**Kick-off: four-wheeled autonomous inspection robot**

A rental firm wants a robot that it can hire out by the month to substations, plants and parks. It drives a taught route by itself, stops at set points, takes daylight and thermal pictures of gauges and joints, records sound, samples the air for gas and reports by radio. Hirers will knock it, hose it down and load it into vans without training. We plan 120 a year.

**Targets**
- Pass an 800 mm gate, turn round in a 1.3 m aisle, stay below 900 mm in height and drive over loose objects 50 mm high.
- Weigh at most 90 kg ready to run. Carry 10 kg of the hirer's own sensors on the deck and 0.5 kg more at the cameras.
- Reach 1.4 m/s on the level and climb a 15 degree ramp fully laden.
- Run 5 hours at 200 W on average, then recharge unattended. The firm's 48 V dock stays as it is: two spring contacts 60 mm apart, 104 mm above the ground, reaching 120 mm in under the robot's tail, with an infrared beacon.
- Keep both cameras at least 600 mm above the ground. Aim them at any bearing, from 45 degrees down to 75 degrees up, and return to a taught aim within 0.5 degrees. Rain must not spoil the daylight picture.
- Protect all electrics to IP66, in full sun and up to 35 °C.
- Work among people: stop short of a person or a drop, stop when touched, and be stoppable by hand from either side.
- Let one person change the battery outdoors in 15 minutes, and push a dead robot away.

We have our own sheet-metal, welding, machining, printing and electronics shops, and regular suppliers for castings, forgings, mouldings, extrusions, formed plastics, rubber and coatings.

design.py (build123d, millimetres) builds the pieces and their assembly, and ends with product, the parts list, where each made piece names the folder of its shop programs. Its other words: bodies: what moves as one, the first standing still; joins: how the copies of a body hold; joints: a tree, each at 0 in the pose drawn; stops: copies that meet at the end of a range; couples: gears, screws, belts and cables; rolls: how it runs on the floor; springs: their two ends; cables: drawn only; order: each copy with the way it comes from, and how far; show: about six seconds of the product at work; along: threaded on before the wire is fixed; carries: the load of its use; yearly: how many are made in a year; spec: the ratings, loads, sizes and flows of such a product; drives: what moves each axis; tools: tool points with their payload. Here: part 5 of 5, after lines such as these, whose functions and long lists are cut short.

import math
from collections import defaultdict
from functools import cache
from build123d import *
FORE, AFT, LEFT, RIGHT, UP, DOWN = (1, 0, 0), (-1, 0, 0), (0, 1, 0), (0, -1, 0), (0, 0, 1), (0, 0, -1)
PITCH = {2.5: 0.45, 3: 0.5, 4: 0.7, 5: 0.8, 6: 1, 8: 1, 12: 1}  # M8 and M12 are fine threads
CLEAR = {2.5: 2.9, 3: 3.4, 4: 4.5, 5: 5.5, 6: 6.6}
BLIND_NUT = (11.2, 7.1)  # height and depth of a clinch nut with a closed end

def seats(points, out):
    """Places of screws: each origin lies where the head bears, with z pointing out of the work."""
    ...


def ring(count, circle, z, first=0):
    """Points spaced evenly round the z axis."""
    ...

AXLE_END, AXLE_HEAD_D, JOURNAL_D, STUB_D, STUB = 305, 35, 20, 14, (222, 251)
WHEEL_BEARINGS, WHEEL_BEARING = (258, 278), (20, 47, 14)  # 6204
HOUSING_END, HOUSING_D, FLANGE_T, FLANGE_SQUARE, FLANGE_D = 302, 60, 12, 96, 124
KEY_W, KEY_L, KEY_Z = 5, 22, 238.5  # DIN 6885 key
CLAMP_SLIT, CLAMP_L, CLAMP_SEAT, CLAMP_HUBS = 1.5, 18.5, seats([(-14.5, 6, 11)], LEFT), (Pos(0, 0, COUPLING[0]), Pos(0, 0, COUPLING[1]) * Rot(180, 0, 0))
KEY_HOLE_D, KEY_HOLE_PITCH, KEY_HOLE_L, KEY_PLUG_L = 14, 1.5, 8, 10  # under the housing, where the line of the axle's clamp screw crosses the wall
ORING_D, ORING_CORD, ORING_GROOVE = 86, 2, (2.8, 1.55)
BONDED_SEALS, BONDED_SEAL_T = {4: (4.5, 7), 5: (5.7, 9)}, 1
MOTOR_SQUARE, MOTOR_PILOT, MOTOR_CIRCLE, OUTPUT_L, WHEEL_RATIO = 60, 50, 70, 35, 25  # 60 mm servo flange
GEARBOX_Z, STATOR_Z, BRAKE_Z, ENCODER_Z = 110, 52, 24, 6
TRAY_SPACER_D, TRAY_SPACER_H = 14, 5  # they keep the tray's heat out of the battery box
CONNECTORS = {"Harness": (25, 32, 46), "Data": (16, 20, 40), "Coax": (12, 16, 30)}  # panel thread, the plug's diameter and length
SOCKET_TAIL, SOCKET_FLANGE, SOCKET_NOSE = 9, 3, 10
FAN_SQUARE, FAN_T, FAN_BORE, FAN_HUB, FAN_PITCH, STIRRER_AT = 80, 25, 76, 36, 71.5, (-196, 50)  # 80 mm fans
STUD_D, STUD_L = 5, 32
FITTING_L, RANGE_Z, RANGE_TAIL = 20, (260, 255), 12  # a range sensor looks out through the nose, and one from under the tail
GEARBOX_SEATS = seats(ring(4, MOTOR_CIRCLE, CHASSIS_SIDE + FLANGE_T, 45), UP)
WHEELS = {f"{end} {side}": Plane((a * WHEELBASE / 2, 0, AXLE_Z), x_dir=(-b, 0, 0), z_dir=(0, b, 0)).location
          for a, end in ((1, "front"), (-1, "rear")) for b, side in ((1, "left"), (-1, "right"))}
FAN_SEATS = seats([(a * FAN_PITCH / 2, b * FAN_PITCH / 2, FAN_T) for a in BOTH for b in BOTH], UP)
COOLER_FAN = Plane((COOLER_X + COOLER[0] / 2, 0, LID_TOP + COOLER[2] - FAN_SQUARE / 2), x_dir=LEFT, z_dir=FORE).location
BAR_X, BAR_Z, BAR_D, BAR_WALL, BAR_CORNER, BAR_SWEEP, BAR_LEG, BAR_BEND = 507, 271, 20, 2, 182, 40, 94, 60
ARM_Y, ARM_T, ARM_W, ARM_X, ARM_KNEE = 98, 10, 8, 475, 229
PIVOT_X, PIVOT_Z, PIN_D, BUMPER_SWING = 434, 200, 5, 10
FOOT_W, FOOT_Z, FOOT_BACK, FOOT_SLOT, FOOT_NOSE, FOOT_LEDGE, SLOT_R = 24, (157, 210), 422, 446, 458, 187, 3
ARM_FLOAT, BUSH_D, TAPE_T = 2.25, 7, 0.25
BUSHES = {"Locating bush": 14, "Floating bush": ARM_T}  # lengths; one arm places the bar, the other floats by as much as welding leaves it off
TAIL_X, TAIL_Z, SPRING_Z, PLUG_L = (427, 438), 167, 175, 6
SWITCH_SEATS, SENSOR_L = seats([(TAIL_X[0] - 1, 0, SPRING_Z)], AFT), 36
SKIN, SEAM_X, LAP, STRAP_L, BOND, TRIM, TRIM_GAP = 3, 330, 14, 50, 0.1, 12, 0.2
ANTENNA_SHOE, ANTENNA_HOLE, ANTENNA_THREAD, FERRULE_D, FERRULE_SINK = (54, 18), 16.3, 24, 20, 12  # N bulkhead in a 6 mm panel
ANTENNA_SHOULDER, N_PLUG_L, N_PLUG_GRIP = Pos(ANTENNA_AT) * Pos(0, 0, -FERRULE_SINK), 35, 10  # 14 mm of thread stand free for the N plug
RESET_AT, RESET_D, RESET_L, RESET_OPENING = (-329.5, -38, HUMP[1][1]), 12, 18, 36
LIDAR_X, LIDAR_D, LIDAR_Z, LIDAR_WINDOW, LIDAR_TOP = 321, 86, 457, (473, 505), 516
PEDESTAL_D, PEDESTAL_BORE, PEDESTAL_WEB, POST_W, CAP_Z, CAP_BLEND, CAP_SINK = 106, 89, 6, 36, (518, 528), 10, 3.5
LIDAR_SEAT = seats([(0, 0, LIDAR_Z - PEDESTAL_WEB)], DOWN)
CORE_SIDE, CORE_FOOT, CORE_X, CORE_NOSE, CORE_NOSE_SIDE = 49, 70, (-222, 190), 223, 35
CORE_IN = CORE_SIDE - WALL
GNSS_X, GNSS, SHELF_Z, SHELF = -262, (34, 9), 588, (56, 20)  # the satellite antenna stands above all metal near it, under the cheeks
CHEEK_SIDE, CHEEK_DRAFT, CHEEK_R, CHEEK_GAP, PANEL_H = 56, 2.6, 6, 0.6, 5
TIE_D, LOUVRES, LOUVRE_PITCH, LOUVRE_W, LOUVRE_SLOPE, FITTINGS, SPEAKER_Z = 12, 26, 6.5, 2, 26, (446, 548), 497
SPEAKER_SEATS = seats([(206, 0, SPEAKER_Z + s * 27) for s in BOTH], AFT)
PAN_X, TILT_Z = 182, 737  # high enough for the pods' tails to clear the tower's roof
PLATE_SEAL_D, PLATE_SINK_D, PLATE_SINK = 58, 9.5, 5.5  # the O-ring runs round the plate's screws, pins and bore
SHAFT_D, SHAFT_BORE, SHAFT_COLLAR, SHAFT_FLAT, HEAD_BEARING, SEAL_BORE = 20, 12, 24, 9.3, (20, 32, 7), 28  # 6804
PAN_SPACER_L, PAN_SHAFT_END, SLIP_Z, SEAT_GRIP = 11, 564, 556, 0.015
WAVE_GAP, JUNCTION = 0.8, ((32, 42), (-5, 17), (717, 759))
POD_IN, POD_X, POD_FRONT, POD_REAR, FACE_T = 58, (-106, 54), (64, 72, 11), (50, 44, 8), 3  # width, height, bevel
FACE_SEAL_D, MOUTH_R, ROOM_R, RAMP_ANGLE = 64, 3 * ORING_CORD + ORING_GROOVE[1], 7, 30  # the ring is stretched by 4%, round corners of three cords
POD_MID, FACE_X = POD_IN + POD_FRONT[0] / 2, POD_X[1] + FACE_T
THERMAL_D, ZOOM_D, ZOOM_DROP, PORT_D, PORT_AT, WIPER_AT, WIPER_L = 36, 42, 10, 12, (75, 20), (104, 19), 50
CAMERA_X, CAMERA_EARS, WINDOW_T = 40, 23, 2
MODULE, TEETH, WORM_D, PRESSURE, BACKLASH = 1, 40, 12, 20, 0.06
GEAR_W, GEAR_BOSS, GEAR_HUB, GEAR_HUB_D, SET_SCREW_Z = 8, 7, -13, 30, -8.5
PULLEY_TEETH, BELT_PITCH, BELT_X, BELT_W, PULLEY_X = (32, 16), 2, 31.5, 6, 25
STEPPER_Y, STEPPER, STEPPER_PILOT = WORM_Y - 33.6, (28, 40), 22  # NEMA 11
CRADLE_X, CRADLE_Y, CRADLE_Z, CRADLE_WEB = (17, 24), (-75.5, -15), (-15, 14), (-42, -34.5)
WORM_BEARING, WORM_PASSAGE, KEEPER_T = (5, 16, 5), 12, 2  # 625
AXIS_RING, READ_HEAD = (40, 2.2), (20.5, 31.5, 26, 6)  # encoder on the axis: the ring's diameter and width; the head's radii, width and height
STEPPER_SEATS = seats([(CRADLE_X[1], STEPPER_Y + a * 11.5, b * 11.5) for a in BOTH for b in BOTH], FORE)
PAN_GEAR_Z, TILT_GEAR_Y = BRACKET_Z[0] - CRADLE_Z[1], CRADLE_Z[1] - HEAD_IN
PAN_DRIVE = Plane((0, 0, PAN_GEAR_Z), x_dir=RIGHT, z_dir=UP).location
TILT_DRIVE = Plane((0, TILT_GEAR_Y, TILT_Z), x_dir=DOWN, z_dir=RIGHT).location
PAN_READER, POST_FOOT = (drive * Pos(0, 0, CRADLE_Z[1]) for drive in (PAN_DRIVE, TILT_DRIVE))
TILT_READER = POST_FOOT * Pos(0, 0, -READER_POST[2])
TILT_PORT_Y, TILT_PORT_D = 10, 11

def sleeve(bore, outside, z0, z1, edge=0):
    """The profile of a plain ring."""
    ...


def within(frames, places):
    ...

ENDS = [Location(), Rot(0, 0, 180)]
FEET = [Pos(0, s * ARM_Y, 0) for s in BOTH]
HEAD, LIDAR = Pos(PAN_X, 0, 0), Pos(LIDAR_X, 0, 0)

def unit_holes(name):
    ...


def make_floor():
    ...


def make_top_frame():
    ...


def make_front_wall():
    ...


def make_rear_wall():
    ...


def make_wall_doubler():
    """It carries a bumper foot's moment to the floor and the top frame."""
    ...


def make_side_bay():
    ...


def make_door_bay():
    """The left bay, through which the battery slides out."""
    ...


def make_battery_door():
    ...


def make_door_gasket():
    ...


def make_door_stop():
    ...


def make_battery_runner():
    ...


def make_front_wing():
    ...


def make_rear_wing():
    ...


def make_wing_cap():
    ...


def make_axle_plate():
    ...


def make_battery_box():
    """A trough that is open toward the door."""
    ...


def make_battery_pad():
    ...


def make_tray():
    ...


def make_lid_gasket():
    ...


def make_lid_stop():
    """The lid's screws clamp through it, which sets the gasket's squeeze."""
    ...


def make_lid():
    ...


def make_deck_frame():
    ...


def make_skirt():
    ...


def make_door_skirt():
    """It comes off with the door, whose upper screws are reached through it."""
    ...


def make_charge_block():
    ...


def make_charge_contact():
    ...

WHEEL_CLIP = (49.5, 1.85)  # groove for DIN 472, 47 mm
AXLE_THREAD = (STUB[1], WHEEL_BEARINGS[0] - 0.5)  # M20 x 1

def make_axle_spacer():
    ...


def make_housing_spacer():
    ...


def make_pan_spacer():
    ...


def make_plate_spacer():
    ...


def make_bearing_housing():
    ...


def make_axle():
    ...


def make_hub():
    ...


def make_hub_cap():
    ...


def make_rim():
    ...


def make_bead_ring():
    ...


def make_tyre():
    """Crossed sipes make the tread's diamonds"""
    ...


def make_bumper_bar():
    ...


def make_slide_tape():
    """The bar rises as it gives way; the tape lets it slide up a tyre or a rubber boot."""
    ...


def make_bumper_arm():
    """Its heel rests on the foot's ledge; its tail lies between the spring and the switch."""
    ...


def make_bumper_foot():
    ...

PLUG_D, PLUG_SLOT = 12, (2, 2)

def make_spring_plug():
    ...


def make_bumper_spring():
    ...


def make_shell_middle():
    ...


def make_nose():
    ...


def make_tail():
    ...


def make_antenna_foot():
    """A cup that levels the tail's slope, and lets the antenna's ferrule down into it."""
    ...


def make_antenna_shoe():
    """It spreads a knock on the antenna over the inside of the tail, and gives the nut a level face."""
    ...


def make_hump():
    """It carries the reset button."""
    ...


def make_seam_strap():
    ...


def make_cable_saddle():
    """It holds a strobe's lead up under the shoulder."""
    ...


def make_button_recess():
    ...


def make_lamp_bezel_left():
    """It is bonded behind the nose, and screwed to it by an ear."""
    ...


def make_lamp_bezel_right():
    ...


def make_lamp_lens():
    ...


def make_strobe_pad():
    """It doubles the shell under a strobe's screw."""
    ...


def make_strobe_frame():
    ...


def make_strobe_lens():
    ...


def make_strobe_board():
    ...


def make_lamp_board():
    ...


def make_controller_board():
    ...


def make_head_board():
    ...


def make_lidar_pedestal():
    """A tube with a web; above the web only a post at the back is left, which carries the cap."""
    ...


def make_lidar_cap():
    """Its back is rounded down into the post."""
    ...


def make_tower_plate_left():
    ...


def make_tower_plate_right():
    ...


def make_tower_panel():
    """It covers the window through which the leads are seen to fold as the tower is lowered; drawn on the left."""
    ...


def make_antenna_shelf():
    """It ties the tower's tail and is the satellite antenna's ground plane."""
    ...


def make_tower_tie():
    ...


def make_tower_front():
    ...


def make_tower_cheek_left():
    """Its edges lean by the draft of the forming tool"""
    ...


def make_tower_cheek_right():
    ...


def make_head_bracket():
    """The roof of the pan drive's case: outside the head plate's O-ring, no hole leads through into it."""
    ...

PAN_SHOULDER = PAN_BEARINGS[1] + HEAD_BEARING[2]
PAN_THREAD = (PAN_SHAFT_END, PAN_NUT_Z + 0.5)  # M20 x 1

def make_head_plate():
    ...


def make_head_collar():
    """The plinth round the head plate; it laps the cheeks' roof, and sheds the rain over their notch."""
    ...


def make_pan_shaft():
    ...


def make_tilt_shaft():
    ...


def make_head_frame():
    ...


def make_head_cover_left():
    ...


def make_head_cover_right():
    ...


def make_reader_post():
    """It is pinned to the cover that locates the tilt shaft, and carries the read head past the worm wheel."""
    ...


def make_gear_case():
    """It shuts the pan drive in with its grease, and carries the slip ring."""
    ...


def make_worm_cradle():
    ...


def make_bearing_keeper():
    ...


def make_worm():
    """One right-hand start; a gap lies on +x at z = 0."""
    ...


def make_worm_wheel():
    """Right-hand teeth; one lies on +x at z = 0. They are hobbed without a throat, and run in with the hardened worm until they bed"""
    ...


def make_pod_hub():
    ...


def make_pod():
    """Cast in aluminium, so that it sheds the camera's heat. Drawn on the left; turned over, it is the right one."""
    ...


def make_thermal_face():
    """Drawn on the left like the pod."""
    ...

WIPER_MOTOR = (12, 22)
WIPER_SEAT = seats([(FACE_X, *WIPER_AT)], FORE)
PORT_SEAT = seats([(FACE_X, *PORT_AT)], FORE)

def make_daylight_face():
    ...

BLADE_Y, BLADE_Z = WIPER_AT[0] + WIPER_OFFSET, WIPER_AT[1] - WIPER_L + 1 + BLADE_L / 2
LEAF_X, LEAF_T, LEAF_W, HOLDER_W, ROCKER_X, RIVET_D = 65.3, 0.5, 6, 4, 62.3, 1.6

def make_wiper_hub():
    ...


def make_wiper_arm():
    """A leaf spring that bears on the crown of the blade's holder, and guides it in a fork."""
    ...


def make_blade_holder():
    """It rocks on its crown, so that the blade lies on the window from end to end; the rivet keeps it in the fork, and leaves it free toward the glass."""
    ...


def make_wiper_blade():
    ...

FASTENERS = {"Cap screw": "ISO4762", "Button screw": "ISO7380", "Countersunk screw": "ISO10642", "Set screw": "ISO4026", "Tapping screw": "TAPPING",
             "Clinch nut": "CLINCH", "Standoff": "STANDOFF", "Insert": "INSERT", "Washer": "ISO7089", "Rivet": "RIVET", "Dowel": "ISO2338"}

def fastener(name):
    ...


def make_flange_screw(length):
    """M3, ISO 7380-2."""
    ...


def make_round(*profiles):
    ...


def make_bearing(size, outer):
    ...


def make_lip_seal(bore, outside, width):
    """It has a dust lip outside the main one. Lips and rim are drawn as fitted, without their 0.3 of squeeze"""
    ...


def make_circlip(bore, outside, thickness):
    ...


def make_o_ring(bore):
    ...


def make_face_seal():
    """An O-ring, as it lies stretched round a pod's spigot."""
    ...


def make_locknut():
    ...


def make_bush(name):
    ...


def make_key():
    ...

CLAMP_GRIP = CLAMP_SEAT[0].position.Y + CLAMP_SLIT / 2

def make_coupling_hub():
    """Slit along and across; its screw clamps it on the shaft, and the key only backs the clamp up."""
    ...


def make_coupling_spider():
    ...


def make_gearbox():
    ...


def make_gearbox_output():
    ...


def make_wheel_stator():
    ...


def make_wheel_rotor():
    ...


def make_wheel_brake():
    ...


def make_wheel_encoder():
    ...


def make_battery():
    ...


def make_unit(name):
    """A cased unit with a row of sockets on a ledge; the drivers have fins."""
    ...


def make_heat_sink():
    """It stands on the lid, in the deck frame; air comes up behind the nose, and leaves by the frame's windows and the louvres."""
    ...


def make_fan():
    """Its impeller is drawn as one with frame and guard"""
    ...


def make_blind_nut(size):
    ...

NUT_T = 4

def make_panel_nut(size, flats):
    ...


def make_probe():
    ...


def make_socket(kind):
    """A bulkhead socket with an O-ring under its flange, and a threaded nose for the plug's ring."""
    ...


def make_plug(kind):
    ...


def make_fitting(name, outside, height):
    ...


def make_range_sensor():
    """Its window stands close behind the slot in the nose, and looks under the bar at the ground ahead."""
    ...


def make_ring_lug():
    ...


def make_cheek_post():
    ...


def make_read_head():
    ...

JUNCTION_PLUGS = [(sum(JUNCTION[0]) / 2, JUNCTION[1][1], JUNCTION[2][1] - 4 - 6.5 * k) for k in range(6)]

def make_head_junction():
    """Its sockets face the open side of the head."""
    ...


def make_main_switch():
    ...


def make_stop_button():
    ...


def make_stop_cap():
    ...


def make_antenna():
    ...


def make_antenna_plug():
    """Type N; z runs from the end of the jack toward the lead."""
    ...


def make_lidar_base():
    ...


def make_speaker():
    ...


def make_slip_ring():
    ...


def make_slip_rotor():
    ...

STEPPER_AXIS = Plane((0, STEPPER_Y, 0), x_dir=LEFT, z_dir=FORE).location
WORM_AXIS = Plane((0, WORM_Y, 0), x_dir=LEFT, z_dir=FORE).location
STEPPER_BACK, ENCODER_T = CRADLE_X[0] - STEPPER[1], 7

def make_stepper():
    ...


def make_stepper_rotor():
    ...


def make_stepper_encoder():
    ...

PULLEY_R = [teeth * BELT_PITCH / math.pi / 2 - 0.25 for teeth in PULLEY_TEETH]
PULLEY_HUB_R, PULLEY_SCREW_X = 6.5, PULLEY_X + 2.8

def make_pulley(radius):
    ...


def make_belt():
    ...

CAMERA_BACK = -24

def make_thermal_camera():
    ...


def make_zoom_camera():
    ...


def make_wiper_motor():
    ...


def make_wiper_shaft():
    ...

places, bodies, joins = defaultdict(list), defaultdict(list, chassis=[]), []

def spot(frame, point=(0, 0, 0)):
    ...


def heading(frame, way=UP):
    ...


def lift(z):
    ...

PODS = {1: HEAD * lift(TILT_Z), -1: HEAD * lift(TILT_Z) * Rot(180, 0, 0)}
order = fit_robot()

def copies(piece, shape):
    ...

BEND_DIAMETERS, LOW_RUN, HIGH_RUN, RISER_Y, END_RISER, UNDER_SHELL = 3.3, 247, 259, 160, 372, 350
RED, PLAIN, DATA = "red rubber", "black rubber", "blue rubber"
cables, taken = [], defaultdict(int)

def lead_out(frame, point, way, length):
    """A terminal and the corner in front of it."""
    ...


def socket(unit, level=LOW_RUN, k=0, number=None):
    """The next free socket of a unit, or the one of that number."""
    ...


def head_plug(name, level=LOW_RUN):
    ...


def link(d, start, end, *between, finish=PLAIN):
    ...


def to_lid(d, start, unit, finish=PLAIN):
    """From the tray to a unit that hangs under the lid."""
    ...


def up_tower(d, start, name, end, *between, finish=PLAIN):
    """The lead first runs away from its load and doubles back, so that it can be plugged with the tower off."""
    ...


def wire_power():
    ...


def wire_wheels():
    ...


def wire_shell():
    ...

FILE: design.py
def wire_tower():
    to_lid(5, head_plug("supply", HIGH_RUN), "Converter 24 V")
    to_lid(4, head_plug("computer", HIGH_RUN), "Computer", DATA)
    up_tower(3, socket("Inertial unit"), "satellite", lead_out(Pos(GNSS_X, 0, SHELF_Z), (0, 0, -12), DOWN, 30))
    probes = [lead_out(Pos(CORE_NOSE - 14, 0, z), (0, 0, 0), AFT, 9) for z in FITTINGS]
    up_tower(2.5, socket("Amplifier"), "tower", probes[1], (165, -24, 530), (probes[1][1].X, -24, FITTINGS[1]))
    up_tower(2.5, head_plug("gas probe"), "tower", probes[0])
    up_tower(3, socket("Amplifier"), "tower", lead_out(Pos(SPEAKER_SEATS[0].position.X - 18, 0, SPEAKER_Z - 6), (0, 0, 0), AFT, 25))
    for name, x in (("pan stepper", STEPPER_BACK + 3.3), ("pan encoder", STEPPER_BACK - 1.3)):
        up_tower(3, head_plug(name), "tower", lead_out(HEAD * PAN_DRIVE, (x, STEPPER_Y, -STEPPER[0] / 2), DOWN, 40))
    ring_foot = [lead_out(HEAD, (x - 1, y, SLIP_Z - 28), DOWN, 22) for x, y, _ in ring(3, 8, 0, 180)]
    up_tower(5, head_plug("slip ring"), "tower", ring_foot[1])
    for name, foot in zip(("thermal", "zoom"), ring_foot[::-2]):
        up_tower(5, socket("Router"), name, foot, finish=DATA)


def wire_head():
    in_head = lambda *points: [(HEAD * Pos(*point)).position for point in points]
    plug = lambda k, reach=10: lead_out(HEAD, JUNCTION_PLUGS[k], LEFT, reach)
    reader, encoder = (-READ_HEAD[2] / 2, sum(READ_HEAD[:2]) / 2, -READ_HEAD[3] / 2), STEPPER_BACK - ENCODER_T / 2
    link(1.6, lead_out(HEAD * PAN_READER, reader, AFT, 6), lead_out(HEAD * PAN_DRIVE, (STEPPER_BACK - ENCODER_T, STEPPER_Y, 0), AFT, 6),
         *in_head((17, 24, 586), (-8.5, 25, PAN_GEAR_Z), (-22.5, 36, PAN_GEAR_Z)))
    link(1.6, ["pan", *lead_out(HEAD * TILT_READER, reader, AFT, 10)], lead_out(HEAD * TILT_DRIVE, (encoder, STEPPER_Y + 8, -STEPPER[0] / 2), DOWN, 10))
    link(5, ["pan", *lead_out(HEAD, (0, 0, PAN_SHAFT_END + 14), UP, 132)], plug(5, 16.6), *in_head((10, 33.6, 710)))
    for k, x in enumerate((encoder, STEPPER_BACK + 8)):
        link(3, ["pan", *plug(k)], lead_out(HEAD * TILT_DRIVE, (x, STEPPER_Y, -STEPPER[0] / 2), DOWN, 36), *in_head((12, 27, 759 - 4 * k)))
    in_pod = lambda side, *points: [(PODS[side] * Pos(*point)).position for point in points]
    camera_lead = [(CAMERA_BACK, POD_MID + 2, 0), (-70, POD_MID + 2, 0), (-70, 71, 0)]
    loop = lambda z: in_pod(1, (-40, 67.5, 15), (-40, 67.5, z))
    loads = [(3, 2, -71, (0, 2), in_pod(-1, *camera_lead)), (3, 3, 71, (-2, 0), in_pod(1, *camera_lead)),
             (1.6, 4, 67.5, (2, -1.5), [*lead_out(PODS[1] * PORT_SEAT[0], (0, 0, -14), DOWN, 25), *loop(-1.5)]),
             (1.6, 4, 67.5, (2, 1.5), [*lead_out(PODS[1] * WIPER_SEAT[0], (0, 0, -FACE_T - WIPER_MOTOR[1]), DOWN, 30), *loop(1.5)])]
    for d, k, y, (x, z), end in loads:  # each has slack for the tilt, and a loop in its pod that lets the face be drawn out
        bore = in_head((x, TILT_PORT_Y, TILT_Z - 32), (x, TILT_PORT_Y, TILT_Z + z), (x, y, TILT_Z + z))
        link(d, ["pan", *plug(k)], end, *in_head((30, 27, 703), (28, -2, 705)), "tilt", *bore)


wire_power()
wire_wheels()
wire_shell()
wire_tower()
wire_head()


if __name__ == "__main__":
    assembly = Compound(children=[
        *copies("Floor", make_floor()),  # Floor
        *copies("Battery runner", make_battery_runner()),  # Battery runner
        *copies("Battery box", make_battery_box()),  # Battery box
        *copies("Front wall", make_front_wall()),  # Front wall
        *copies("Axle plate", make_axle_plate()),  # Axle plate
        *copies("Wall doubler", make_wall_doubler()),  # Wall doubler
        *copies("Rear wall", make_rear_wall()),  # Rear wall
        *copies("Side bay", make_side_bay()),  # Side bay
        *copies("Door bay", make_door_bay()),  # Door bay
        *copies("Blind nut M4", make_blind_nut(4)),  # Blind nut M4
        *copies("Top frame", make_top_frame()),  # Top frame
        *copies("Blind nut M5", make_blind_nut(5)),  # Blind nut M5
        *copies("Front wing", make_front_wing()),  # Front wing
        *copies("Wing cap", make_wing_cap()),  # Wing cap
        *copies("Rear wing", make_rear_wing()),  # Rear wing
        *copies("Charge block", make_charge_block()),  # Charge block
        *copies("Charge contact", make_charge_contact()),  # Charge contact
        *copies("Contact stud", make_round(sleeve(0, STUD_D, -STUD_L, 0))),  # Contact stud
        *copies("Panel nut M5", make_panel_nut(5, 8)),  # Panel nut M5
        *copies("Ring lug", make_ring_lug()),  # Ring lug
        *copies("Main switch", make_main_switch()),  # Main switch
        *copies("Panel nut M22", make_panel_nut(22, 27)),  # Panel nut M22
        *copies("Vent", make_fitting("Vent", 17, 6)),  # Vent
        *copies("Docking sensor", make_fitting("Docking sensor", 17, 8)),  # Docking sensor
        *copies("Brake release", make_fitting("Brake release", 29, 12)),  # Brake release
        *copies("Rescue socket", make_fitting("Rescue socket", 22, 12)),  # Rescue socket
        *copies("Range sensor", make_range_sensor()),  # Range sensor
        *copies("Panel nut M12", make_panel_nut(12, 16)),  # Panel nut M12
        *copies("Bumper foot", make_bumper_foot()),  # Bumper foot

        *copies("Bonded seal M4", make_round(sleeve(*BONDED_SEALS[4], 0, BONDED_SEAL_T))),  # Bonded seal M4
        *copies("Bonded seal M5", make_round(sleeve(*BONDED_SEALS[5], 0, BONDED_SEAL_T))),  # Bonded seal M5
        *copies("Bumper switch", make_round(sleeve(0, 8, 0, SENSOR_L, 0.5))),  # Bumper switch
        *copies("Panel nut M8", make_panel_nut(8, 11)),  # Panel nut M8
        *copies("Bumper bar", make_bumper_bar()),  # Bumper bar
        *copies("Bumper arm", make_bumper_arm()),  # Bumper arm
        *copies("Locating bush", make_bush("Locating bush")),  # Locating bush
        *copies("Floating bush", make_bush("Floating bush")),  # Floating bush
        *copies("Pivot pin", fastener(f"Dowel {PIN_D}x{FOOT_W}")),  # Pivot pin
        *copies("Slide tape", make_slide_tape()),  # Slide tape
        *copies("Tube plug", make_round(sleeve(0, BAR_D - 2 * BAR_WALL + 0.6, -12, 0), sleeve(0, BAR_D, 0, 5, 1))),  # Tube plug
        *copies("Bumper spring", make_bumper_spring()),  # Bumper spring
        *copies("Spring plug", make_spring_plug()),  # Spring plug
        *copies("Bearing housing", make_bearing_housing()),  # Bearing housing
        *copies("Wheel bearing outer", make_bearing(WHEEL_BEARING, outer=True)),  # Wheel bearing outer
        *copies("Wheel bearing inner", make_bearing(WHEEL_BEARING, outer=False)),  # Wheel bearing inner
        *copies("Housing spacer", make_housing_spacer()),  # Housing spacer
        *copies("Axle spacer", make_axle_spacer()),  # Axle spacer
        *copies("Housing circlip", make_circlip(41, WHEEL_CLIP[0], 1.75)),  # Housing circlip
        *copies("Axle seal", make_lip_seal(AXLE_HEAD_D, WHEEL_BEARING[1], 7)),  # Axle seal
        *copies("Axle", make_axle()),  # Axle
        *copies("Key", make_key()),  # Key
        *copies("Locknut", make_locknut()),  # Locknut
        *copies("Coupling hub", make_coupling_hub()),  # Coupling hub
        *copies("Housing plug", fastener(f"Set screw M{KEY_HOLE_D}x{KEY_PLUG_L}")),  # Housing plug
        *copies("Coupling spider", make_coupling_spider()),  # Coupling spider
        *copies("Gearbox", make_gearbox()),  # Gearbox
        *copies("Wheel motor stator", make_wheel_stator()),  # Wheel motor stator
        *copies("Wheel brake", make_wheel_brake()),  # Wheel brake
        *copies("Wheel encoder", make_wheel_encoder()),  # Wheel encoder
        *copies("Gearbox output", make_gearbox_output()),  # Gearbox output
        *copies("Wheel motor rotor", make_wheel_rotor()),  # Wheel motor rotor
        *copies("Flange seal", make_o_ring(ORING_D)),  # Flange seal
        *copies("Hub", make_hub()),  # Hub
        *copies("Rim", make_rim()),  # Rim
        *copies("Tyre", make_tyre()),  # Tyre
        *copies("Bead ring", make_bead_ring()),  # Bead ring
        *copies("Hub cap", make_hub_cap()),  # Hub cap
        *copies("Battery pad", make_battery_pad()),  # Battery pad
        *copies("Battery", make_battery()),  # Battery
        *copies("Door gasket", make_door_gasket()),  # Door gasket
        *copies("Battery door", make_battery_door()),  # Battery door
        *copies("Door stop", make_door_stop()),  # Door stop
        *copies("Tray", make_tray()),  # Tray
        *copies("Tray spacer", make_round(sleeve(CLEAR[5], TRAY_SPACER_D, 0, TRAY_SPACER_H))),  # Tray spacer
        *copies("Fan", make_fan()),  # Fan
        *copies("Heat sink", make_heat_sink()),  # Heat sink
        *copies("Servo driver", make_unit("Servo driver")),  # Servo driver
        *copies("Computer", make_unit("Computer")),  # Computer
        *copies("Router", make_unit("Router")),  # Router
        *copies("Inertial unit", make_unit("Inertial unit")),  # Inertial unit
        *copies("Slope sensor", make_unit("Slope sensor")),  # Slope sensor
        *copies("Amplifier", make_unit("Amplifier")),  # Amplifier
        *copies("Safety relay", make_unit("Safety relay")),  # Safety relay
        *copies("Converter 24 V", make_unit("Converter 24 V")),  # Converter 24 V
        *copies("Converter 12 V", make_unit("Converter 12 V")),  # Converter 12 V
        *copies("Fuse block", make_unit("Fuse block")),  # Fuse block
        *copies("Contactor", make_unit("Contactor")),  # Contactor
        *copies("Controller board", make_controller_board()),  # Controller board
        *copies("Head board", make_head_board()),  # Head board
        *copies("Lid gasket", make_lid_gasket()),  # Lid gasket
        *copies("Lid stop", make_lid_stop()),  # Lid stop
        *copies("Lid", make_lid()),  # Lid
        *copies("Harness socket", make_socket("Harness")),  # Harness socket
        *copies("Harness plug", make_plug("Harness")),  # Harness plug
        *copies("Data socket", make_socket("Data")),  # Data socket
        *copies("Data plug", make_plug("Data")),  # Data plug
        *copies("Coax socket", make_socket("Coax")),  # Coax socket
        *copies("Coax plug", make_plug("Coax")),  # Coax plug
        *copies("Panel nut M25", make_panel_nut(25, 31)),  # Panel nut M25
        *copies("Skirt", make_skirt()),  # Skirt
        *copies("Door skirt", make_door_skirt()),  # Door skirt
        *copies("Lidar pedestal", make_lidar_pedestal()),  # Lidar pedestal
        *copies("Lidar base", make_lidar_base()),  # Lidar base
        *copies("Lidar window", make_round(sleeve(0, LIDAR_D - 1, *LIDAR_WINDOW))),  # Lidar window
        *copies("Lidar top", make_round(sleeve(0, LIDAR_D, LIDAR_WINDOW[1], LIDAR_TOP, 0.8))),  # Lidar top
        *copies("Lidar cap", make_lidar_cap()),  # Lidar cap
        *copies("Deck frame", make_deck_frame()),  # Deck frame
        *copies("Satellite antenna", make_round(sleeve(0, 12, -12, 0), sleeve(0, GNSS[0], 0, GNSS[1], 2))),  # Satellite antenna
        *copies("Shell middle", make_shell_middle()),  # Shell middle
        *copies("Nose", make_nose()),  # Nose
        *copies("Seam strap", make_seam_strap()),  # Seam strap
        *copies("Lamp bezel left", make_lamp_bezel_left()),  # Lamp bezel left
        *copies("Lamp lens", make_lamp_lens()),  # Lamp lens
        *copies("Lamp board", make_lamp_board()),  # Lamp board
        *copies("Lamp bezel right", make_lamp_bezel_right()),  # Lamp bezel right
        *copies("Tail", make_tail()),  # Tail
        *copies("Hump", make_hump()),  # Hump
        *copies("Reset button", make_round(sleeve(0, RESET_D, -RESET_L, 0), sleeve(0, RESET_D + 1.5, 0, 1.5))),  # Reset button
        *copies("Cable saddle", make_cable_saddle()),  # Cable saddle
        *copies("Antenna foot", make_antenna_foot()),  # Antenna foot
        *copies("Antenna shoe", make_antenna_shoe()),  # Antenna shoe
        *copies("Button recess", make_button_recess()),  # Button recess
        *copies("Stop button", make_stop_button()),  # Stop button
        *copies("Stop cap", make_stop_cap()),  # Stop cap
        *copies("Strobe pad", make_strobe_pad()),  # Strobe pad
        *copies("Strobe frame", make_strobe_frame()),  # Strobe frame
        *copies("Strobe board", make_strobe_board()),  # Strobe board
        *copies("Red strobe lens", make_strobe_lens()),  # Red strobe lens
        *copies("Blue strobe lens", make_strobe_lens()),  # Blue strobe lens
        *copies("Antenna", make_antenna()),  # Antenna
        *copies("Antenna plug", make_antenna_plug()),  # Antenna plug
        *copies("Panel nut M16", make_panel_nut(16, 20)),  # Panel nut M16
        *copies("Tower plate left", make_tower_plate_left()),  # Tower plate left
        *copies("Tower plate right", make_tower_plate_right()),  # Tower plate right
        *copies("Tower tie", make_tower_tie()),  # Tower tie
        *copies("Cheek post", make_cheek_post()),  # Cheek post
        *copies("Antenna shelf", make_antenna_shelf()),  # Antenna shelf
        *copies("Tower panel", make_tower_panel()),  # Tower panel
        *copies("Tower front", make_tower_front()),  # Tower front
        *copies("Gas probe", make_probe()),  # Gas probe
        *copies("Microphone", make_probe()),  # Microphone
        *copies("Loudspeaker", make_speaker()),  # Loudspeaker
        *copies("Tilt shaft", make_tilt_shaft()),  # Tilt shaft
        *copies("Worm wheel", make_worm_wheel()),  # Worm wheel
        *copies("Encoder ring", make_round(sleeve(GEAR_HUB_D + 0.1, AXIS_RING[0], 0, AXIS_RING[1]))),  # Encoder ring
        *copies("Read head", make_read_head()),  # Read head
        *copies("Reader post", make_reader_post()),  # Reader post
        *copies("Head junction", make_head_junction()),  # Head junction
        *copies("Wave spring", make_round(sleeve(SHAFT_D + 0.2, SHAFT_COLLAR - 0.2, 0, WAVE_GAP))),  # Wave spring
        *copies("Grommet", make_round(sleeve(TILT_PORT_D - 2, TILT_PORT_D - 0.1, -6, 0), sleeve(TILT_PORT_D - 2, TILT_PORT_D + 3, 0, 1.5))),  # Grommet
        *copies("Head cover left", make_head_cover_left()),  # Head cover left
        *copies("Head bearing outer", make_bearing(HEAD_BEARING, outer=True)),  # Head bearing outer
        *copies("Head bearing inner", make_bearing(HEAD_BEARING, outer=False)),  # Head bearing inner
        *copies("Tilt seal", make_lip_seal(SHAFT_D, SEAL_BORE, 4)),  # Tilt seal
        *copies("Head cover right", make_head_cover_right()),  # Head cover right
        *copies("Worm cradle", make_worm_cradle()),  # Worm cradle
        *copies("Worm bearing outer", make_bearing(WORM_BEARING, outer=True)),  # Worm bearing outer
        *copies("Worm bearing inner", make_bearing(WORM_BEARING, outer=False)),  # Worm bearing inner
        *copies("Worm", make_worm()),  # Worm
        *copies("Bearing keeper", make_bearing_keeper()),  # Bearing keeper
        *copies("Stepper", make_stepper()),  # Stepper
        *copies("Stepper encoder", make_stepper_encoder()),  # Stepper encoder
        *copies("Stepper rotor", make_stepper_rotor()),  # Stepper rotor
        *copies("Large pulley", make_pulley(PULLEY_R[0])),  # Large pulley
        *copies("Small pulley", make_pulley(PULLEY_R[1])),  # Small pulley
        *copies("Belt", make_belt()),  # Belt
        *copies("Head frame", make_head_frame()),  # Head frame
        *copies("Pan shaft", make_pan_shaft()),  # Pan shaft
        *copies("Head plate", make_head_plate()),  # Head plate
        *copies("Plate seal", make_o_ring(PLATE_SEAL_D)),  # Plate seal
        *copies("Head collar", make_head_collar()),  # Head collar
        *copies("Plate spacer", make_plate_spacer()),  # Plate spacer
        *copies("Pan spacer", make_pan_spacer()),  # Pan spacer
        *copies("Pan seal", make_lip_seal(SHAFT_COLLAR, HEAD_BEARING[1], 4)),  # Pan seal
        *copies("Head bracket", make_head_bracket()),  # Head bracket
        *copies("Gear case", make_gear_case()),  # Gear case
        *copies("Slip ring", make_slip_ring()),  # Slip ring
        *copies("Slip ring rotor", make_slip_rotor()),  # Slip ring rotor
        *copies("Tower cheek left", make_tower_cheek_left()),  # Tower cheek left
        *copies("Tower cheek right", make_tower_cheek_right()),  # Tower cheek right
        *copies("Daylight face", make_daylight_face()),  # Daylight face
        *copies("Daylight window", make_round(sleeve(0, ZOOM_D, 0, WINDOW_T))),  # Daylight window
        *copies("Illuminator", make_round(sleeve(0, PORT_D, -14, 0.5, 0.5))),  # Illuminator
        *copies("Wiper motor", make_wiper_motor()),  # Wiper motor
        *copies("Wiper shaft", make_wiper_shaft()),  # Wiper shaft
        *copies("Wiper arm", make_wiper_arm()),  # Wiper arm
        *copies("Wiper hub", make_wiper_hub()),  # Wiper hub
        *copies("Blade holder", make_blade_holder()),  # Blade holder
        *copies("Wiper blade", make_wiper_blade()),  # Wiper blade
        *copies("Zoom camera", make_zoom_camera()),  # Zoom camera
        *copies("Face seal", make_face_seal()),  # Face seal
        *copies("Pod", make_pod()),  # Pod
        *copies("Pod seal", make_o_ring(SHAFT_D)),  # Pod seal
        *copies("Pod hub", make_pod_hub()),  # Pod hub
        *copies("Thermal face", make_thermal_face()),  # Thermal face
        *copies("Thermal window", make_round(sleeve(0, THERMAL_D, 0, WINDOW_T))),  # Thermal window
        *copies("Thermal camera", make_thermal_camera()),  # Thermal camera
        *copies("Flange screw M3x8", make_flange_screw(8)),  # Flange screw M3x8
        *copies("Flange screw M3x10", make_flange_screw(10)),  # Flange screw M3x10
        *copies("Button screw M3x12", fastener("Button screw M3x12")),  # Button screw M3x12
        *copies("Button screw M3x6", fastener("Button screw M3x6")),  # Button screw M3x6
        *copies("Button screw M3x8", fastener("Button screw M3x8")),  # Button screw M3x8
        *copies("Button screw M4x10", fastener("Button screw M4x10")),  # Button screw M4x10
        *copies("Button screw M4x12", fastener("Button screw M4x12")),  # Button screw M4x12
        *copies("Button screw M4x8", fastener("Button screw M4x8")),  # Button screw M4x8
        *copies("Button screw M5x10", fastener("Button screw M5x10")),  # Button screw M5x10
        *copies("Button screw M5x12", fastener("Button screw M5x12")),  # Button screw M5x12
        *copies("Button screw M5x8", fastener("Button screw M5x8")),  # Button screw M5x8
        *copies("Button screw M6x12", fastener("Button screw M6x12")),  # Button screw M6x12
        *copies("Cap screw M2.5x10", fastener("Cap screw M2.5x10")),  # Cap screw M2.5x10
        *copies("Cap screw M3x12", fastener("Cap screw M3x12")),  # Cap screw M3x12
        *copies("Cap screw M3x35", fastener("Cap screw M3x35")),  # Cap screw M3x35
        *copies("Cap screw M4x10", fastener("Cap screw M4x10")),  # Cap screw M4x10
        *copies("Cap screw M4x16", fastener("Cap screw M4x16")),  # Cap screw M4x16
        *copies("Cap screw M4x35", fastener("Cap screw M4x35")),  # Cap screw M4x35
        *copies("Cap screw M5x16", fastener("Cap screw M5x16")),  # Cap screw M5x16
        *copies("Cap screw M5x20", fastener("Cap screw M5x20")),  # Cap screw M5x20
        *copies("Cap screw M6x12", fastener("Cap screw M6x12")),  # Cap screw M6x12
        *copies("Cap screw M6x16", fastener("Cap screw M6x16")),  # Cap screw M6x16
        *copies("Cap screw M6x20", fastener("Cap screw M6x20")),  # Cap screw M6x20
        *copies("Clinch nut M3", fastener("Clinch nut M3")),  # Clinch nut M3
        *copies("Clinch nut M4", fastener("Clinch nut M4")),  # Clinch nut M4
        *copies("Clinch nut M5", fastener("Clinch nut M5")),  # Clinch nut M5
        *copies("Countersunk screw M3x8", fastener("Countersunk screw M3x8")),  # Countersunk screw M3x8
        *copies("Countersunk screw M4x16", fastener("Countersunk screw M4x16")),  # Countersunk screw M4x16
        *copies("Countersunk screw M3x16", fastener("Countersunk screw M3x16")),  # Countersunk screw M3x16
        *copies("Dowel 3x12", fastener("Dowel 3x12")),  # Dowel 3x12
        *copies("Dowel 3x8", fastener("Dowel 3x8")),  # Dowel 3x8
        *copies("Dowel 4x12", fastener("Dowel 4x12")),  # Dowel 4x12
        *copies("Dowel 5x60", fastener("Dowel 5x60")),  # Dowel 5x60
        *copies("Insert M5x8", fastener("Insert M5x8")),  # Insert M5x8
        *copies("Rivet 1.6x5.5", fastener("Rivet 1.6x5.5")),  # Rivet 1.6x5.5
        *copies("Set screw M3x4", fastener("Set screw M3x4")),  # Set screw M3x4
        *copies("Set screw M4x5", fastener("Set screw M4x5")),  # Set screw M4x5
        *copies("Standoff M3x8", fastener("Standoff M3x8")),  # Standoff M3x8
        *copies("Tapping screw 2.2x6.5", fastener("Tapping screw 2.2x6.5")),  # Tapping screw 2.2x6.5
        *copies("Tapping screw 2.2x9.5", fastener("Tapping screw 2.2x9.5")),  # Tapping screw 2.2x9.5
        *copies("Tapping screw 2.9x9.5", fastener("Tapping screw 2.9x9.5")),  # Tapping screw 2.9x9.5
        *copies("Washer M5", fastener("Washer M5")),  # Washer M5
    ])


# ---- Product
def made(material, finish, *names, **more):
    return {name: {"folder": name.lower().replace(" ", "_"), "material": material, "finish": finish, **more} for name in names}


def bought(what, finish, grams, material="steel", *threads, **more):
    return {"bought": what, "finish": finish, "material": material, "grams": grams, **({"threads": list(threads)} if threads else {}), **more}


def thread(male, d, pitch, start, end):
    return {"male": male, "d": d, "pitch": pitch, "from": [0, 0, start], "to": [0, 0, end]}


def threads_at(where, d, start, depth):
    return [{"male": False, "d": d, "pitch": PITCH[d], "from": list((seat * lift(-start)).position), "to": list((seat * lift(-start - depth)).position)} for seat in where]


def cased(name, what, finish, grams):
    return {name: bought(what, finish, grams, "aluminium", *threads_at(seats([(*p, 0) for p in unit_holes(name)], DOWN), 4, 0, 7))}


WHITE, BLACK, GREY, SILVER, CHARCOAL = "#e4e4ee paint", "#1c1c1f paint", "#85858d paint", "#b9b9c2 paint", "#3c3c41 paint"
STEEL, SHEET_ALU, BAR_ALU = "mild steel S235", "aluminium 5052-H32", "aluminium 6061-T6"
GEARMOTOR = "servo gearmotor 48 V 200 W 3000 rpm, 60 mm frame, with 25:1 planetary gearbox, 40 N m peak at its output, 24 V 8 W holding brake and encoder"
STEPPER_UNIT = "stepper motor NEMA 11, 28 x 40, 24 V 0.7 A 0.08 N m, with absolute multi-turn encoder (5 V, RS-485), IP65"
LIDAR_UNIT = "lidar, 16 lines, 12 V 8 W, IP67"
STOP_UNIT = "emergency stop button 22 mm, two NC contacts 24 V 3 A, with moulded lead, IP66"
SLIP_UNIT = "capsule slip ring, 24 ways 2 A, two of its channels Ethernet, IP66, its rotor lead with an 8 mm plug"
WIPER_UNIT = "wiper gear motor 12 mm, 24 V 1 W, 298:1, with park switch and sealed shaft"
BEARINGS = {"Wheel bearing": "6204", "Head bearing": "6804"}
WORM_BEARING_UNIT = "deep groove ball bearing 625-2RS C3, 5 x 16 x 5"  # both rings are pressed, which takes up the wider clearance

pieces = {
    **made(STEEL, CHARCOAL, "Floor", "Front wall", "Rear wall", "Side bay", "Top frame", "Front wing", "Rear wing", "Wing cap", "Axle plate", "Battery box",
           "Door bay", "Wall doubler", "Battery runner", "Battery door", "Door stop"),
    **made("structural steel S355", BLACK, "Bumper bar", "Bumper arm"),
    **made(SHEET_ALU, BLACK, "Lid", "Deck frame", "Bead ring"),
    **made(SHEET_ALU, "#2c2c30 paint", "Tower plate left", "Tower plate right", "Tower panel"),
    **made(SHEET_ALU, SILVER, "Skirt", "Door skirt"),
    **made(SHEET_ALU, "aluminium", "Tray", "Antenna shelf", "Bearing keeper", "Lid stop"),
    **made(BAR_ALU, BLACK, "Bearing housing", "Bumper foot", "Pod hub"),
    **made(BAR_ALU, "aluminium", "Housing spacer", "Plate spacer", "Pan spacer", "Tower tie", "Head bracket", "Worm cradle", "Reader post"),
    **made(BAR_ALU, GREY, "Head plate", "Head frame", "Head cover left", "Head cover right", "Thermal face", "Daylight face"),
    **made(BAR_ALU, "#97979f paint", "Lidar pedestal", "Lidar cap"),
    **made("aluminium A356", SILVER, "Rim"),
    **made("aluminium A356", GREY, "Pod"),
    **made("steel C45", "blackened steel", "Axle spacer"),
    **made("case-hardening steel 16MnCr5", "steel", "Worm"),
    **made("steel C45", "#2c2c30 paint", "Hub"),
    **made("stainless steel 303", "stainless steel", "Tilt shaft"),
    **made("stainless steel 303", "blackened steel", "Pan shaft", threads=[thread(True, SHAFT_D, 1, *PAN_THREAD)]),
    "Axle": {"folder": "axle", "material": "stainless steel 420", "finish": "stainless steel", "threads": [thread(True, JOURNAL_D, 1, *AXLE_THREAD)]},
    "Spring plug": {"folder": "spring_plug", "material": "stainless steel 303", "finish": "stainless steel", "threads": [thread(True, PLUG_D, 1, -1.6, -PLUG_L)]},
    **made("stainless steel 304", "stainless steel", "Bumper spring"),
    **made("stainless steel 304", "blackened steel", "Wiper arm", flexible=True),
    **made("phosphor bronze", "bronze", "Worm wheel"),
    **made("copper", "nickel", "Charge contact"),
    **made("rubber EPDM", "black rubber", "Wiper blade"),
    **made("foam", "black rubber", "Lid gasket", "Door gasket", "Battery pad"),  # closed-cell EPDM
    **made("ASA", WHITE, "Shell middle", "Nose", "Tail", inside="#1c1c1f plastic"),
    **made("ASA", WHITE, "Hump", "Tower cheek left", "Tower cheek right"),
    **made("ASA", "#2c2c30 plastic", "Hub cap", "Seam strap"),
    **made("PA12", WHITE, "Antenna foot", "Antenna shoe", "Strobe pad", "Cable saddle", "Head collar"),
    **made("PA12", "#c9c9d2 paint", "Button recess"),
    **made("PA12", "#aab0bc paint", "Lamp bezel left", "Lamp bezel right"),
    **made("PA12", "#55555c paint", "Strobe frame"),
    **made("PA12", "#2c2c30 paint", "Tower front", "Charge block", "Wiper hub", "Blade holder", "Gear case"),
    **made("acrylic", "#4ff0f0 plastic", "Lamp lens"),
    **made("acrylic", "#dc1440 plastic", "Red strobe lens", folder="strobe_lens"),
    **made("acrylic", "#2890f0 plastic", "Blue strobe lens", folder="strobe_lens"),
    **made("FR4", "green", "Controller board", "Head board"),
    **made("FR4", "white", "Lamp board", "Strobe board"),  # solder mask
    **{name: {"bought": f"{FASTENERS[kind]} {name.rpartition(' ')[2]}", **({"finish": "blackened steel"} if kind.endswith("screw") else {})}
       for name in places if (kind := name.rpartition(" ")[0]) in FASTENERS},  # the screws are plated in black zinc-nickel
    **{f"{name} {half}": {"bought": f"BEARING {number}"} for name, number in BEARINGS.items() for half in ("inner", "outer")},  # sealed, 2RS
    "Worm bearing inner": bought(WORM_BEARING_UNIT, "steel", 1.2, "bearing steel 100Cr6"),
    "Worm bearing outer": bought(WORM_BEARING_UNIT, "steel", 3.8, "bearing steel 100Cr6"),
    "Flange seal": {"bought": f"ORING {ORING_D}x{ORING_CORD}"},
    "Plate seal": {"bought": f"ORING {PLATE_SEAL_D}x{ORING_CORD}"},
    "Pod seal": {"bought": f"ORING {SHAFT_D}x{ORING_CORD}"},
    **{f"Flange screw M3x{length}": bought(f"flanged button screw ISO 7380-2 M3 x {length}", "blackened steel", 0.7, "steel", thread(True, 3, PITCH[3], 0, -length))
       for length in (8, 10)},
    "Cheek post": bought("self-clinching standoff M3 with knurled shank, 8 across, 4 high, for 2 mm sheet", "nickel", 1.6, "brass", thread(False, 3, PITCH[3], 0, CHEEK_SIDE - SKIN - CORE_IN)),
    "Pivot pin": bought("stainless dowel pin 5 m6 x 24", "stainless steel", 3.7, "stainless steel"),
    **{name: bought(f"dry-running polymer sleeve bearing {PIN_D} x {BUSH_D} x {length}", "grey plastic", 0.4, "acetal (POM)") for name, length in BUSHES.items()},
    "Slide tape": bought("self-adhesive nylon glide tape 20 x 0.25", "#1c1c1f plastic", 3, "PA6", flexible=True),
    "Coupling hub": bought("clamping hub for a jaw coupling, size 19, 25 long, bore 14 with keyway, grips 30 N m", "aluminium", 75, "aluminium",
                           *threads_at(CLAMP_SEAT, 6, CLAMP_GRIP, 13)),
    "Housing plug": bought(f"hexagon socket plug DIN 906 M{KEY_HOLE_D} x {KEY_HOLE_PITCH}", "blackened steel", 9, "steel", thread(True, KEY_HOLE_D, KEY_HOLE_PITCH, 0, -KEY_PLUG_L)),
    "Coupling spider": bought("jaw coupling spider, size 19, 64 Shore D, 21 N m rated and 42 peak", "green plastic", 7, "TPU"),
    "Wave spring": bought("wave spring washer for a 6804 bearing, 20.2 x 23.8 x 0.2, 1.5 high when free, 25 N at 0.8", "steel", 0.2, "spring steel"),
    "Contact stud": bought("brass threaded stud M5 x 32", "brass", 4.4, "brass", thread(True, STUD_D, PITCH[STUD_D], 0, -STUD_L)),
    "Ring lug": bought("crimp ring terminal M5, 4 mm2", "nickel", 2, "copper"),
    "Face seal": bought(f"O-ring {FACE_SEAL_D} x {ORING_CORD}", "black rubber", 0.8, "rubber EPDM"),
    **{f"Bonded seal M{d}": bought(f"bonded sealing washer M{d}, {bore} x {outside} x {BONDED_SEAL_T}", "stainless steel", (d - 2) / 10, "stainless steel")
       for d, (bore, outside) in BONDED_SEALS.items()},
    **{f"Blind nut M{d}": bought(f"self-clinching blind nut M{d}", "zinc steel", d / 2, "steel", thread(False, d, PITCH[d], -0.9, BLIND_NUT[1])) for d in (4, 5)},
    "Tyre": bought("airless tyre 250 x 80", "#26262a rubber", 1150, "rubber NR"),
    "Axle seal": bought("double-lip seal 35 x 47 x 7", "black rubber", 9, "rubber NBR"),
    "Pan seal": bought("lip seal 24 x 32 x 4", "black rubber", 3, "rubber NBR"),
    "Tilt seal": bought("lip seal 20 x 28 x 4", "black rubber", 2, "rubber NBR"),
    "Housing circlip": bought("circlip DIN 472 47 x 1.75", "blackened steel", 7, "spring steel", flexible=True),
    "Locknut": bought("bearing nut KM4, M20 x 1", "steel", 19, "steel", thread(False, JOURNAL_D, 1, 0, 6)),
    "Key": bought(f"parallel key DIN 6885 A {KEY_W} x {KEY_W} x {KEY_L}", "steel", 4),
    "Tube plug": bought("soft ribbed plug for 20 x 2 tube", "black plastic", 3, "TPE"),
    "Grommet": bought("flanged rubber cable bush for an 11 mm hole", "black rubber", 0.4, "rubber EPDM"),
    "Gearbox": bought(GEARMOTOR, "steel", 600, "steel", *threads_at(GEARBOX_SEATS, 5, FLANGE_T, 10)),
    "Gearbox output": bought(GEARMOTOR, "steel", 300),
    "Wheel motor stator": bought(GEARMOTOR, BLACK, 620),
    "Wheel motor rotor": bought(GEARMOTOR, "steel", 230),
    "Wheel brake": bought(GEARMOTOR, "dark grey paint", 320),
    "Wheel encoder": bought(GEARMOTOR, "black plastic", 80, "PA6"),
    "Battery": bought("LiFePO4 battery 48 V 25 Ah, charged at up to 55 C, with handle, keyed sockets, BMS protection, thermistors, 60 A fuse and a charging port that blocks reverse current", "#24508c paint", 11500),
    **cased("Servo driver", "two-channel servo driver 48 V, 2 x 20 A peak, CAN, with brake outputs and safe speed and direction", BLACK, 520),
    **cased("Computer", "industrial computer 24 V 45 W, cooled through its base plate, VESA 100", "dark grey paint", 1000),
    **cased("Router", "industrial radio router and switch 12 V 6 W", "dark grey paint", 230),
    **cased("Inertial unit", "inertial unit with RTK receiver 12 V 2 W", "red paint", 50),
    **cased("Amplifier", "USB audio amplifier 12 V, 6 W into 8 ohm, with a microphone input that feeds 12 V", "aluminium", 90),
    **cased("Safety relay", "programmable safety relay 24 V 4 W, twelve inputs, four relay outputs 6 A, speed monitor", "yellow plastic", 220),
    **cased("Slope sensor", "safety-rated tilt switch 24 V 1 W, set to 3 degrees, with a self-checking output each for nose down and tail down", "yellow plastic", 60),
    **cased("Converter 24 V", "DC-DC converter 48 V to 24 V 240 W, cooled through its base plate", "aluminium", 260),
    **cased("Converter 12 V", "DC-DC converter 48 V to 12 V 120 W, cooled through its base plate", "aluminium", 240),
    **cased("Fuse block", "distribution block 58 V with resettable electronic fuses, 50 A and 2 x 7.5 A", "black plastic", 130),
    **cased("Contactor", "DC contactor 48 V 80 A, coil 24 V 4 W", "black plastic", 220),
    "Heat sink": bought("anodised hollow-fin heat sink 80 x 83 x 140 with mounting flanges, 0.2 K/W with an 80 mm fan", "aluminium", 1100, "aluminium",
                        *threads_at(within([COOLER_FAN], FAN_SEATS), 4, FAN_T, 12)),
    "Fan": bought("fan 80 x 25, 24 V 3 W, 80 m3/h, with finger guard, IP68", "black plastic", 100, "PA6"),
    "Tray spacer": bought(f"insulating spacer {CLEAR[5]} x {TRAY_SPACER_D} x {TRAY_SPACER_H}", "brown plastic", 0.9, "phenolic laminate"),
    "Main switch": bought("battery isolator switch 48 V 100 A, 22 mm, IP66", "black plastic", 70, "PA6", thread(True, 22, 1, 0, -14)),
    "Vent": bought("pressure vent M12, IP68", "black plastic", 3, "PA6", thread(True, 12, 1, 0, -10)),
    "Docking sensor": bought("infrared docking receiver M12, 12 V, IP67", "black plastic", 15, "PA6", thread(True, 12, 1, 0, -10)),
    "Brake release": bought("key switch 22 mm, 24 V 6 A, IP66", "black plastic", 45, "PA6", thread(True, 22, 1, 0, -14)),
    "Rescue socket": bought("capped panel socket M16, 24 V 6 A, IP67", "black plastic", 20, "PA6", thread(True, 16, 1, 0, -14)),
    "Range sensor": bought("time-of-flight obstacle and drop sensor, field 100 x 25 degrees, range 3 m, 24 V 1 W, stud mount, IP67", "black plastic", 30, "PC", thread(True, 8, 1, 0, -RANGE_TAIL)),
    "Reset button": bought("push button 12 mm, 24 V, with moulded lead, IP67", "blue plastic", 8, "PA6"),
    **{f"{kind} socket": bought(f"keyed bulkhead socket M{size}, {kind.lower()}, with leads, IP67", "nickel", size * 1.2, "brass",
                                thread(True, size, 1, 0, -SOCKET_TAIL), thread(True, size - 2, 1, SOCKET_FLANGE, SOCKET_FLANGE + SOCKET_NOSE))
       for kind, (size, _, _) in CONNECTORS.items()},
    **{f"{kind} plug": bought(f"keyed cable plug with screw ring, {kind.lower()}, IP67", "black plastic", size, "PA6", thread(False, size - 2, 1, SOCKET_FLANGE + 1, SOCKET_FLANGE + SOCKET_NOSE))
       for kind, (size, _, _) in CONNECTORS.items()},
    **{f"Panel nut M{d}": bought(f"panel nut M{d}", "nickel", d / 4, "brass", thread(False, d, PITCH.get(d, 1), 0, NUT_T)) for d in (5, 8, 12, 16, 22, 25)},
    "Bumper switch": bought("inductive proximity switch M8, 2 mm range, 24 V, IP67", "nickel", 14, "brass", thread(True, 8, 1, 0, 30)),
    "Stop button": bought(STOP_UNIT, "black plastic", 40, "PA6", thread(True, 22, 1, 0, -14)),
    "Stop cap": bought(STOP_UNIT, "#c8202c plastic", 8, "PA6"),
    "Antenna": bought("glass-fibre rod antenna 2.4 / 5 GHz, N bulkhead", "#d8d8e0 paint", 70, "glass fibre", thread(True, 16, 1, 0, -ANTENNA_THREAD)),  # 5/8-24 UNEF
    "Antenna plug": bought("crimp plug, type N, for 4 mm coax, IP67", "nickel", 28, "brass", thread(False, 16, 1, -N_PLUG_GRIP, 0)),
    "Satellite antenna": bought("GNSS antenna, stud mount", "black plastic", 35, "ABS", thread(True, 12, 1, 0, -12)),
    "Lidar base": bought(LIDAR_UNIT, "aluminium", 330, "aluminium", *threads_at(LIDAR_SEAT, 6, PEDESTAL_WEB, 9)),
    "Lidar window": bought(LIDAR_UNIT, "#0c0c10 plastic", 260, "PC"),
    "Lidar top": bought(LIDAR_UNIT, "aluminium", 90, "aluminium"),
    "Microphone": bought("measuring microphone M8, 12 V, IP66", "blackened steel", 10, "stainless steel", thread(True, 8, 1, 0, -14)),
    "Gas probe": bought("gas and humidity probe M8, 12 V, IP66", "blackened steel", 10, "stainless steel", thread(True, 8, 1, 0, -14)),
    "Loudspeaker": bought("waterproof loudspeaker 8 ohm 5 W", "black plastic", 60, "ABS"),
    "Slip ring": bought(SLIP_UNIT, "black plastic", 22, "PC"),
    "Slip ring rotor": bought(SLIP_UNIT, "black plastic", 6, "PC"),
    "Head junction": bought("potted junction block, six keyed sockets, 24 V 2 A and Ethernet", "black plastic", 14, "PA6"),
    "Encoder ring": bought("magnetic encoder ring 30 x 40, absolute track", "steel", 8),
    "Read head": bought("absolute magnetic read head, 17 bit, 5 V 0.1 A, RS-485, potted, with two pin holes, air gap 0.3 to 0.7", BLACK, 4, "aluminium"),
    "Stepper": bought(STEPPER_UNIT, BLACK, 115, "steel", *threads_at(within([STEPPER_AXIS.inverse()], STEPPER_SEATS), 2.5, CRADLE_X[1] - CRADLE_X[0], 4.5)),
    "Stepper rotor": bought(STEPPER_UNIT, "steel", 35),
    "Stepper encoder": bought(STEPPER_UNIT, "black plastic", 10, "PA6"),
    **{name: bought(f"timing pulley GT2, {teeth} teeth, 5 mm bore", "aluminium", teeth / 4, "aluminium", *threads_at(seats([(0, PULLEY_HUB_R, PULLEY_SCREW_X)], LEFT), 3, 0, 4))
       for name, teeth in zip(("Large pulley", "Small pulley"), PULLEY_TEETH)},
    "Belt": bought("timing belt GT2 116 x 6", "black rubber", 1, "rubber CR"),
    "Thermal camera": bought("thermal camera core 640 x 512, 12 V 2 W", BLACK, 130, "aluminium"),
    "Zoom camera": bought("zoom block camera 4 MP, 12 V 4 W", BLACK, 150, "aluminium"),
    "Thermal window": bought("germanium window 36 x 2", "#16161c plastic", 11, "glass"),
    "Daylight window": bought("coated glass window 42 x 2", "#3c3c44 plastic", 7, "glass"),
    "Illuminator": bought("LED illuminator 12 mm, 12 V 1 W, IP67", "#4a4a52 plastic", 5, "aluminium"),
    "Wiper motor": bought(WIPER_UNIT, "steel", 12),
    "Wiper shaft": bought(WIPER_UNIT, "stainless steel", 2),
}

WHEEL_AXIS = heading(Location(), LEFT)

WORM_DRIVES = {"tilt": (HEAD * TILT_DRIVE, "pan", 1), "pan": (HEAD * PAN_DRIVE, "chassis", 2)}  # frame, carrier, number of its copies
joints, couples, drives, stops, springs = [], [], [], [], []
# A turn on the spot takes 14 N m a wheel on dry asphalt; on grippier ground it draws on the peak, for 10 seconds in a minute at most
for k, (name, frame) in enumerate(WHEELS.items(), 1):
    for part_name, z in (("wheel", WHEEL_BEARINGS[1]), ("rotor", GEARBOX_Z)):
        joints.append({"name": f"{name} {part_name}", "type": "hinge", "on": "chassis", "moves": f"{name} {part_name}", "at": spot(frame, (0, 0, z)), "axis": WHEEL_AXIS})
    couples.append({"follows": f"{name} rotor", "drive": f"{name} wheel", "ratio": WHEEL_RATIO, "between": [f"Wheel motor rotor-{k}", f"Gearbox output-{k}"], "unit": True})
    drives.append({"joint": f"{name} wheel", "by": [f"Wheel motor stator-{k}", f"Wheel motor rotor-{k}"], "rated": 14.4, "peak": 40, "speed": 720, "brake": True})
# The whole tilt range is free at any bearing
joints += [{"name": "pan", "type": "hinge", "on": "chassis", "moves": "pan", "at": spot(HEAD, (0, 0, PAN_SHOULDER)), "axis": [0, 0, 1]},
           {"name": "tilt", "type": "hinge", "on": "pan", "moves": "tilt", "at": spot(HEAD, (0, 0, TILT_Z)), "axis": heading(HEAD, RIGHT), "range": [-90, 90]},
           {"name": "wiper", "type": "hinge", "on": "tilt", "moves": "wiper", "at": spot(PODS[1], (FACE_X, *WIPER_AT)), "axis": heading(HEAD, AFT), "range": [0, 70]},
           {"name": "wiper blade", "type": "hinge", "on": "wiper", "moves": "wiper blade", "at": spot(PODS[1], (ROCKER_X, BLADE_Y, BLADE_Z)), "axis": heading(HEAD, LEFT),
            "range": [-2, 2], "holds_by": "load"}]
# Greased, the worms are 47% efficient: 0.08 N m through 80:1 gives 3 N m at most
for name, (frame, carrier, k) in WORM_DRIVES.items():
    for part_name, axis in (("worm", WORM_AXIS), ("rotor", STEPPER_AXIS)):
        joints.append({"name": f"{name} {part_name}", "type": "hinge", "on": carrier, "moves": f"{name} {part_name}", "at": spot(frame * axis), "axis": heading(frame * axis)})
    couples += [{"follows": f"{name} worm", "drive": name, "ratio": -TEETH, "between": [f"Worm-{k}", f"Worm wheel-{k}"]},
                {"follows": f"{name} rotor", "drive": f"{name} worm", "between": [f"Small pulley-{k}", f"Large pulley-{k}"], "belt": f"Belt-{k}"}]
    drives.append({"joint": name, "by": [f"Stepper-{k}", f"Stepper rotor-{k}"], "rated": 2, "peak": 2.6, "speed": 60 if name == "pan" else 40})
drives.append({"joint": "wiper", "by": ["Wiper motor-1", "Wiper shaft-1"], "rated": 0.1, "peak": 0.3, "speed": 180})
for k, (end, turn) in enumerate(zip(("front", "rear"), ENDS)):
    body = f"{end} bumper"
    joints.append({"name": body, "type": "hinge", "on": "chassis", "moves": body, "at": spot(turn, (PIVOT_X, ARM_Y, PIVOT_Z)), "axis": heading(turn, RIGHT), "range": [0, BUMPER_SWING]})
    stops += [{"joint": body, "at": angle, "between": [f"Bumper arm-{2 * k + 1}", f"{stop}-{2 * k + 1}"]} for angle, stop in ((0, "Bumper foot"), (BUMPER_SWING, "Spring plug"))]
    springs += [{"copy": f"Bumper spring-{2 * k + n}", "from": ["chassis", spot(turn * foot, (FOOT_NOSE - PLUG_L, 0, SPRING_Z))],
                 "to": [body, spot(turn * foot, (TAIL_X[1], 0, SPRING_Z))]} for n, foot in enumerate(FEET, 1)]

product = {
    "name": "Four-wheeled inspection robot",
    "yearly": 120,
    "pieces": pieces,
    "bodies": dict(bodies),
    "joins": joins,
    "joints": joints,
    "couples": couples,
    "stops": stops,
    "springs": springs,
    "drives": drives,
    "rolls": {"along": heading(Location(), FORE), "wheels": [[f"{name} wheel", f"Tyre-{k}"] for k, name in enumerate(WHEELS, 1)]},
    "tools": [{"on": "Thermal face-1", "at": spot(PODS[-1], (FACE_X, POD_MID, 0)), "payload_kg": 0.5}],
    "carries": [{"on": ["Deck frame-1"], "newtons": 100}],  # optional sensors
    "cables": cables,
    "order": order,
    "show": [{"move": {"roll": 500}, "seconds": 1.5}, {"light": True, "seconds": 0.3}, {"move": {"pan": 70, "tilt": 15}, "seconds": 1.2},
             {"move": {"wiper": 70}, "seconds": 0.4}, {"move": {"wiper": 0}, "seconds": 0.4}, {"move": {"pan": -110, "tilt": -15}, "seconds": 2},
             {"move": {"pan": 0, "tilt": 0}, "seconds": 1.2}, {"move": {"tilt": 75}, "seconds": 1.2}, {"move": {"tilt": 0, "roll": 0}, "seconds": 1.5}],
    # Chassis, head, pods and lamps are sealed; the tower only sheds rain and drains, and houses sealed units and the closed case of the pan drive
    "spec": {"size": [700, 1034, 774], "grams": 81000, "volts": 48, "watts": 200, "ip": 66, "run_hours": 5},
}
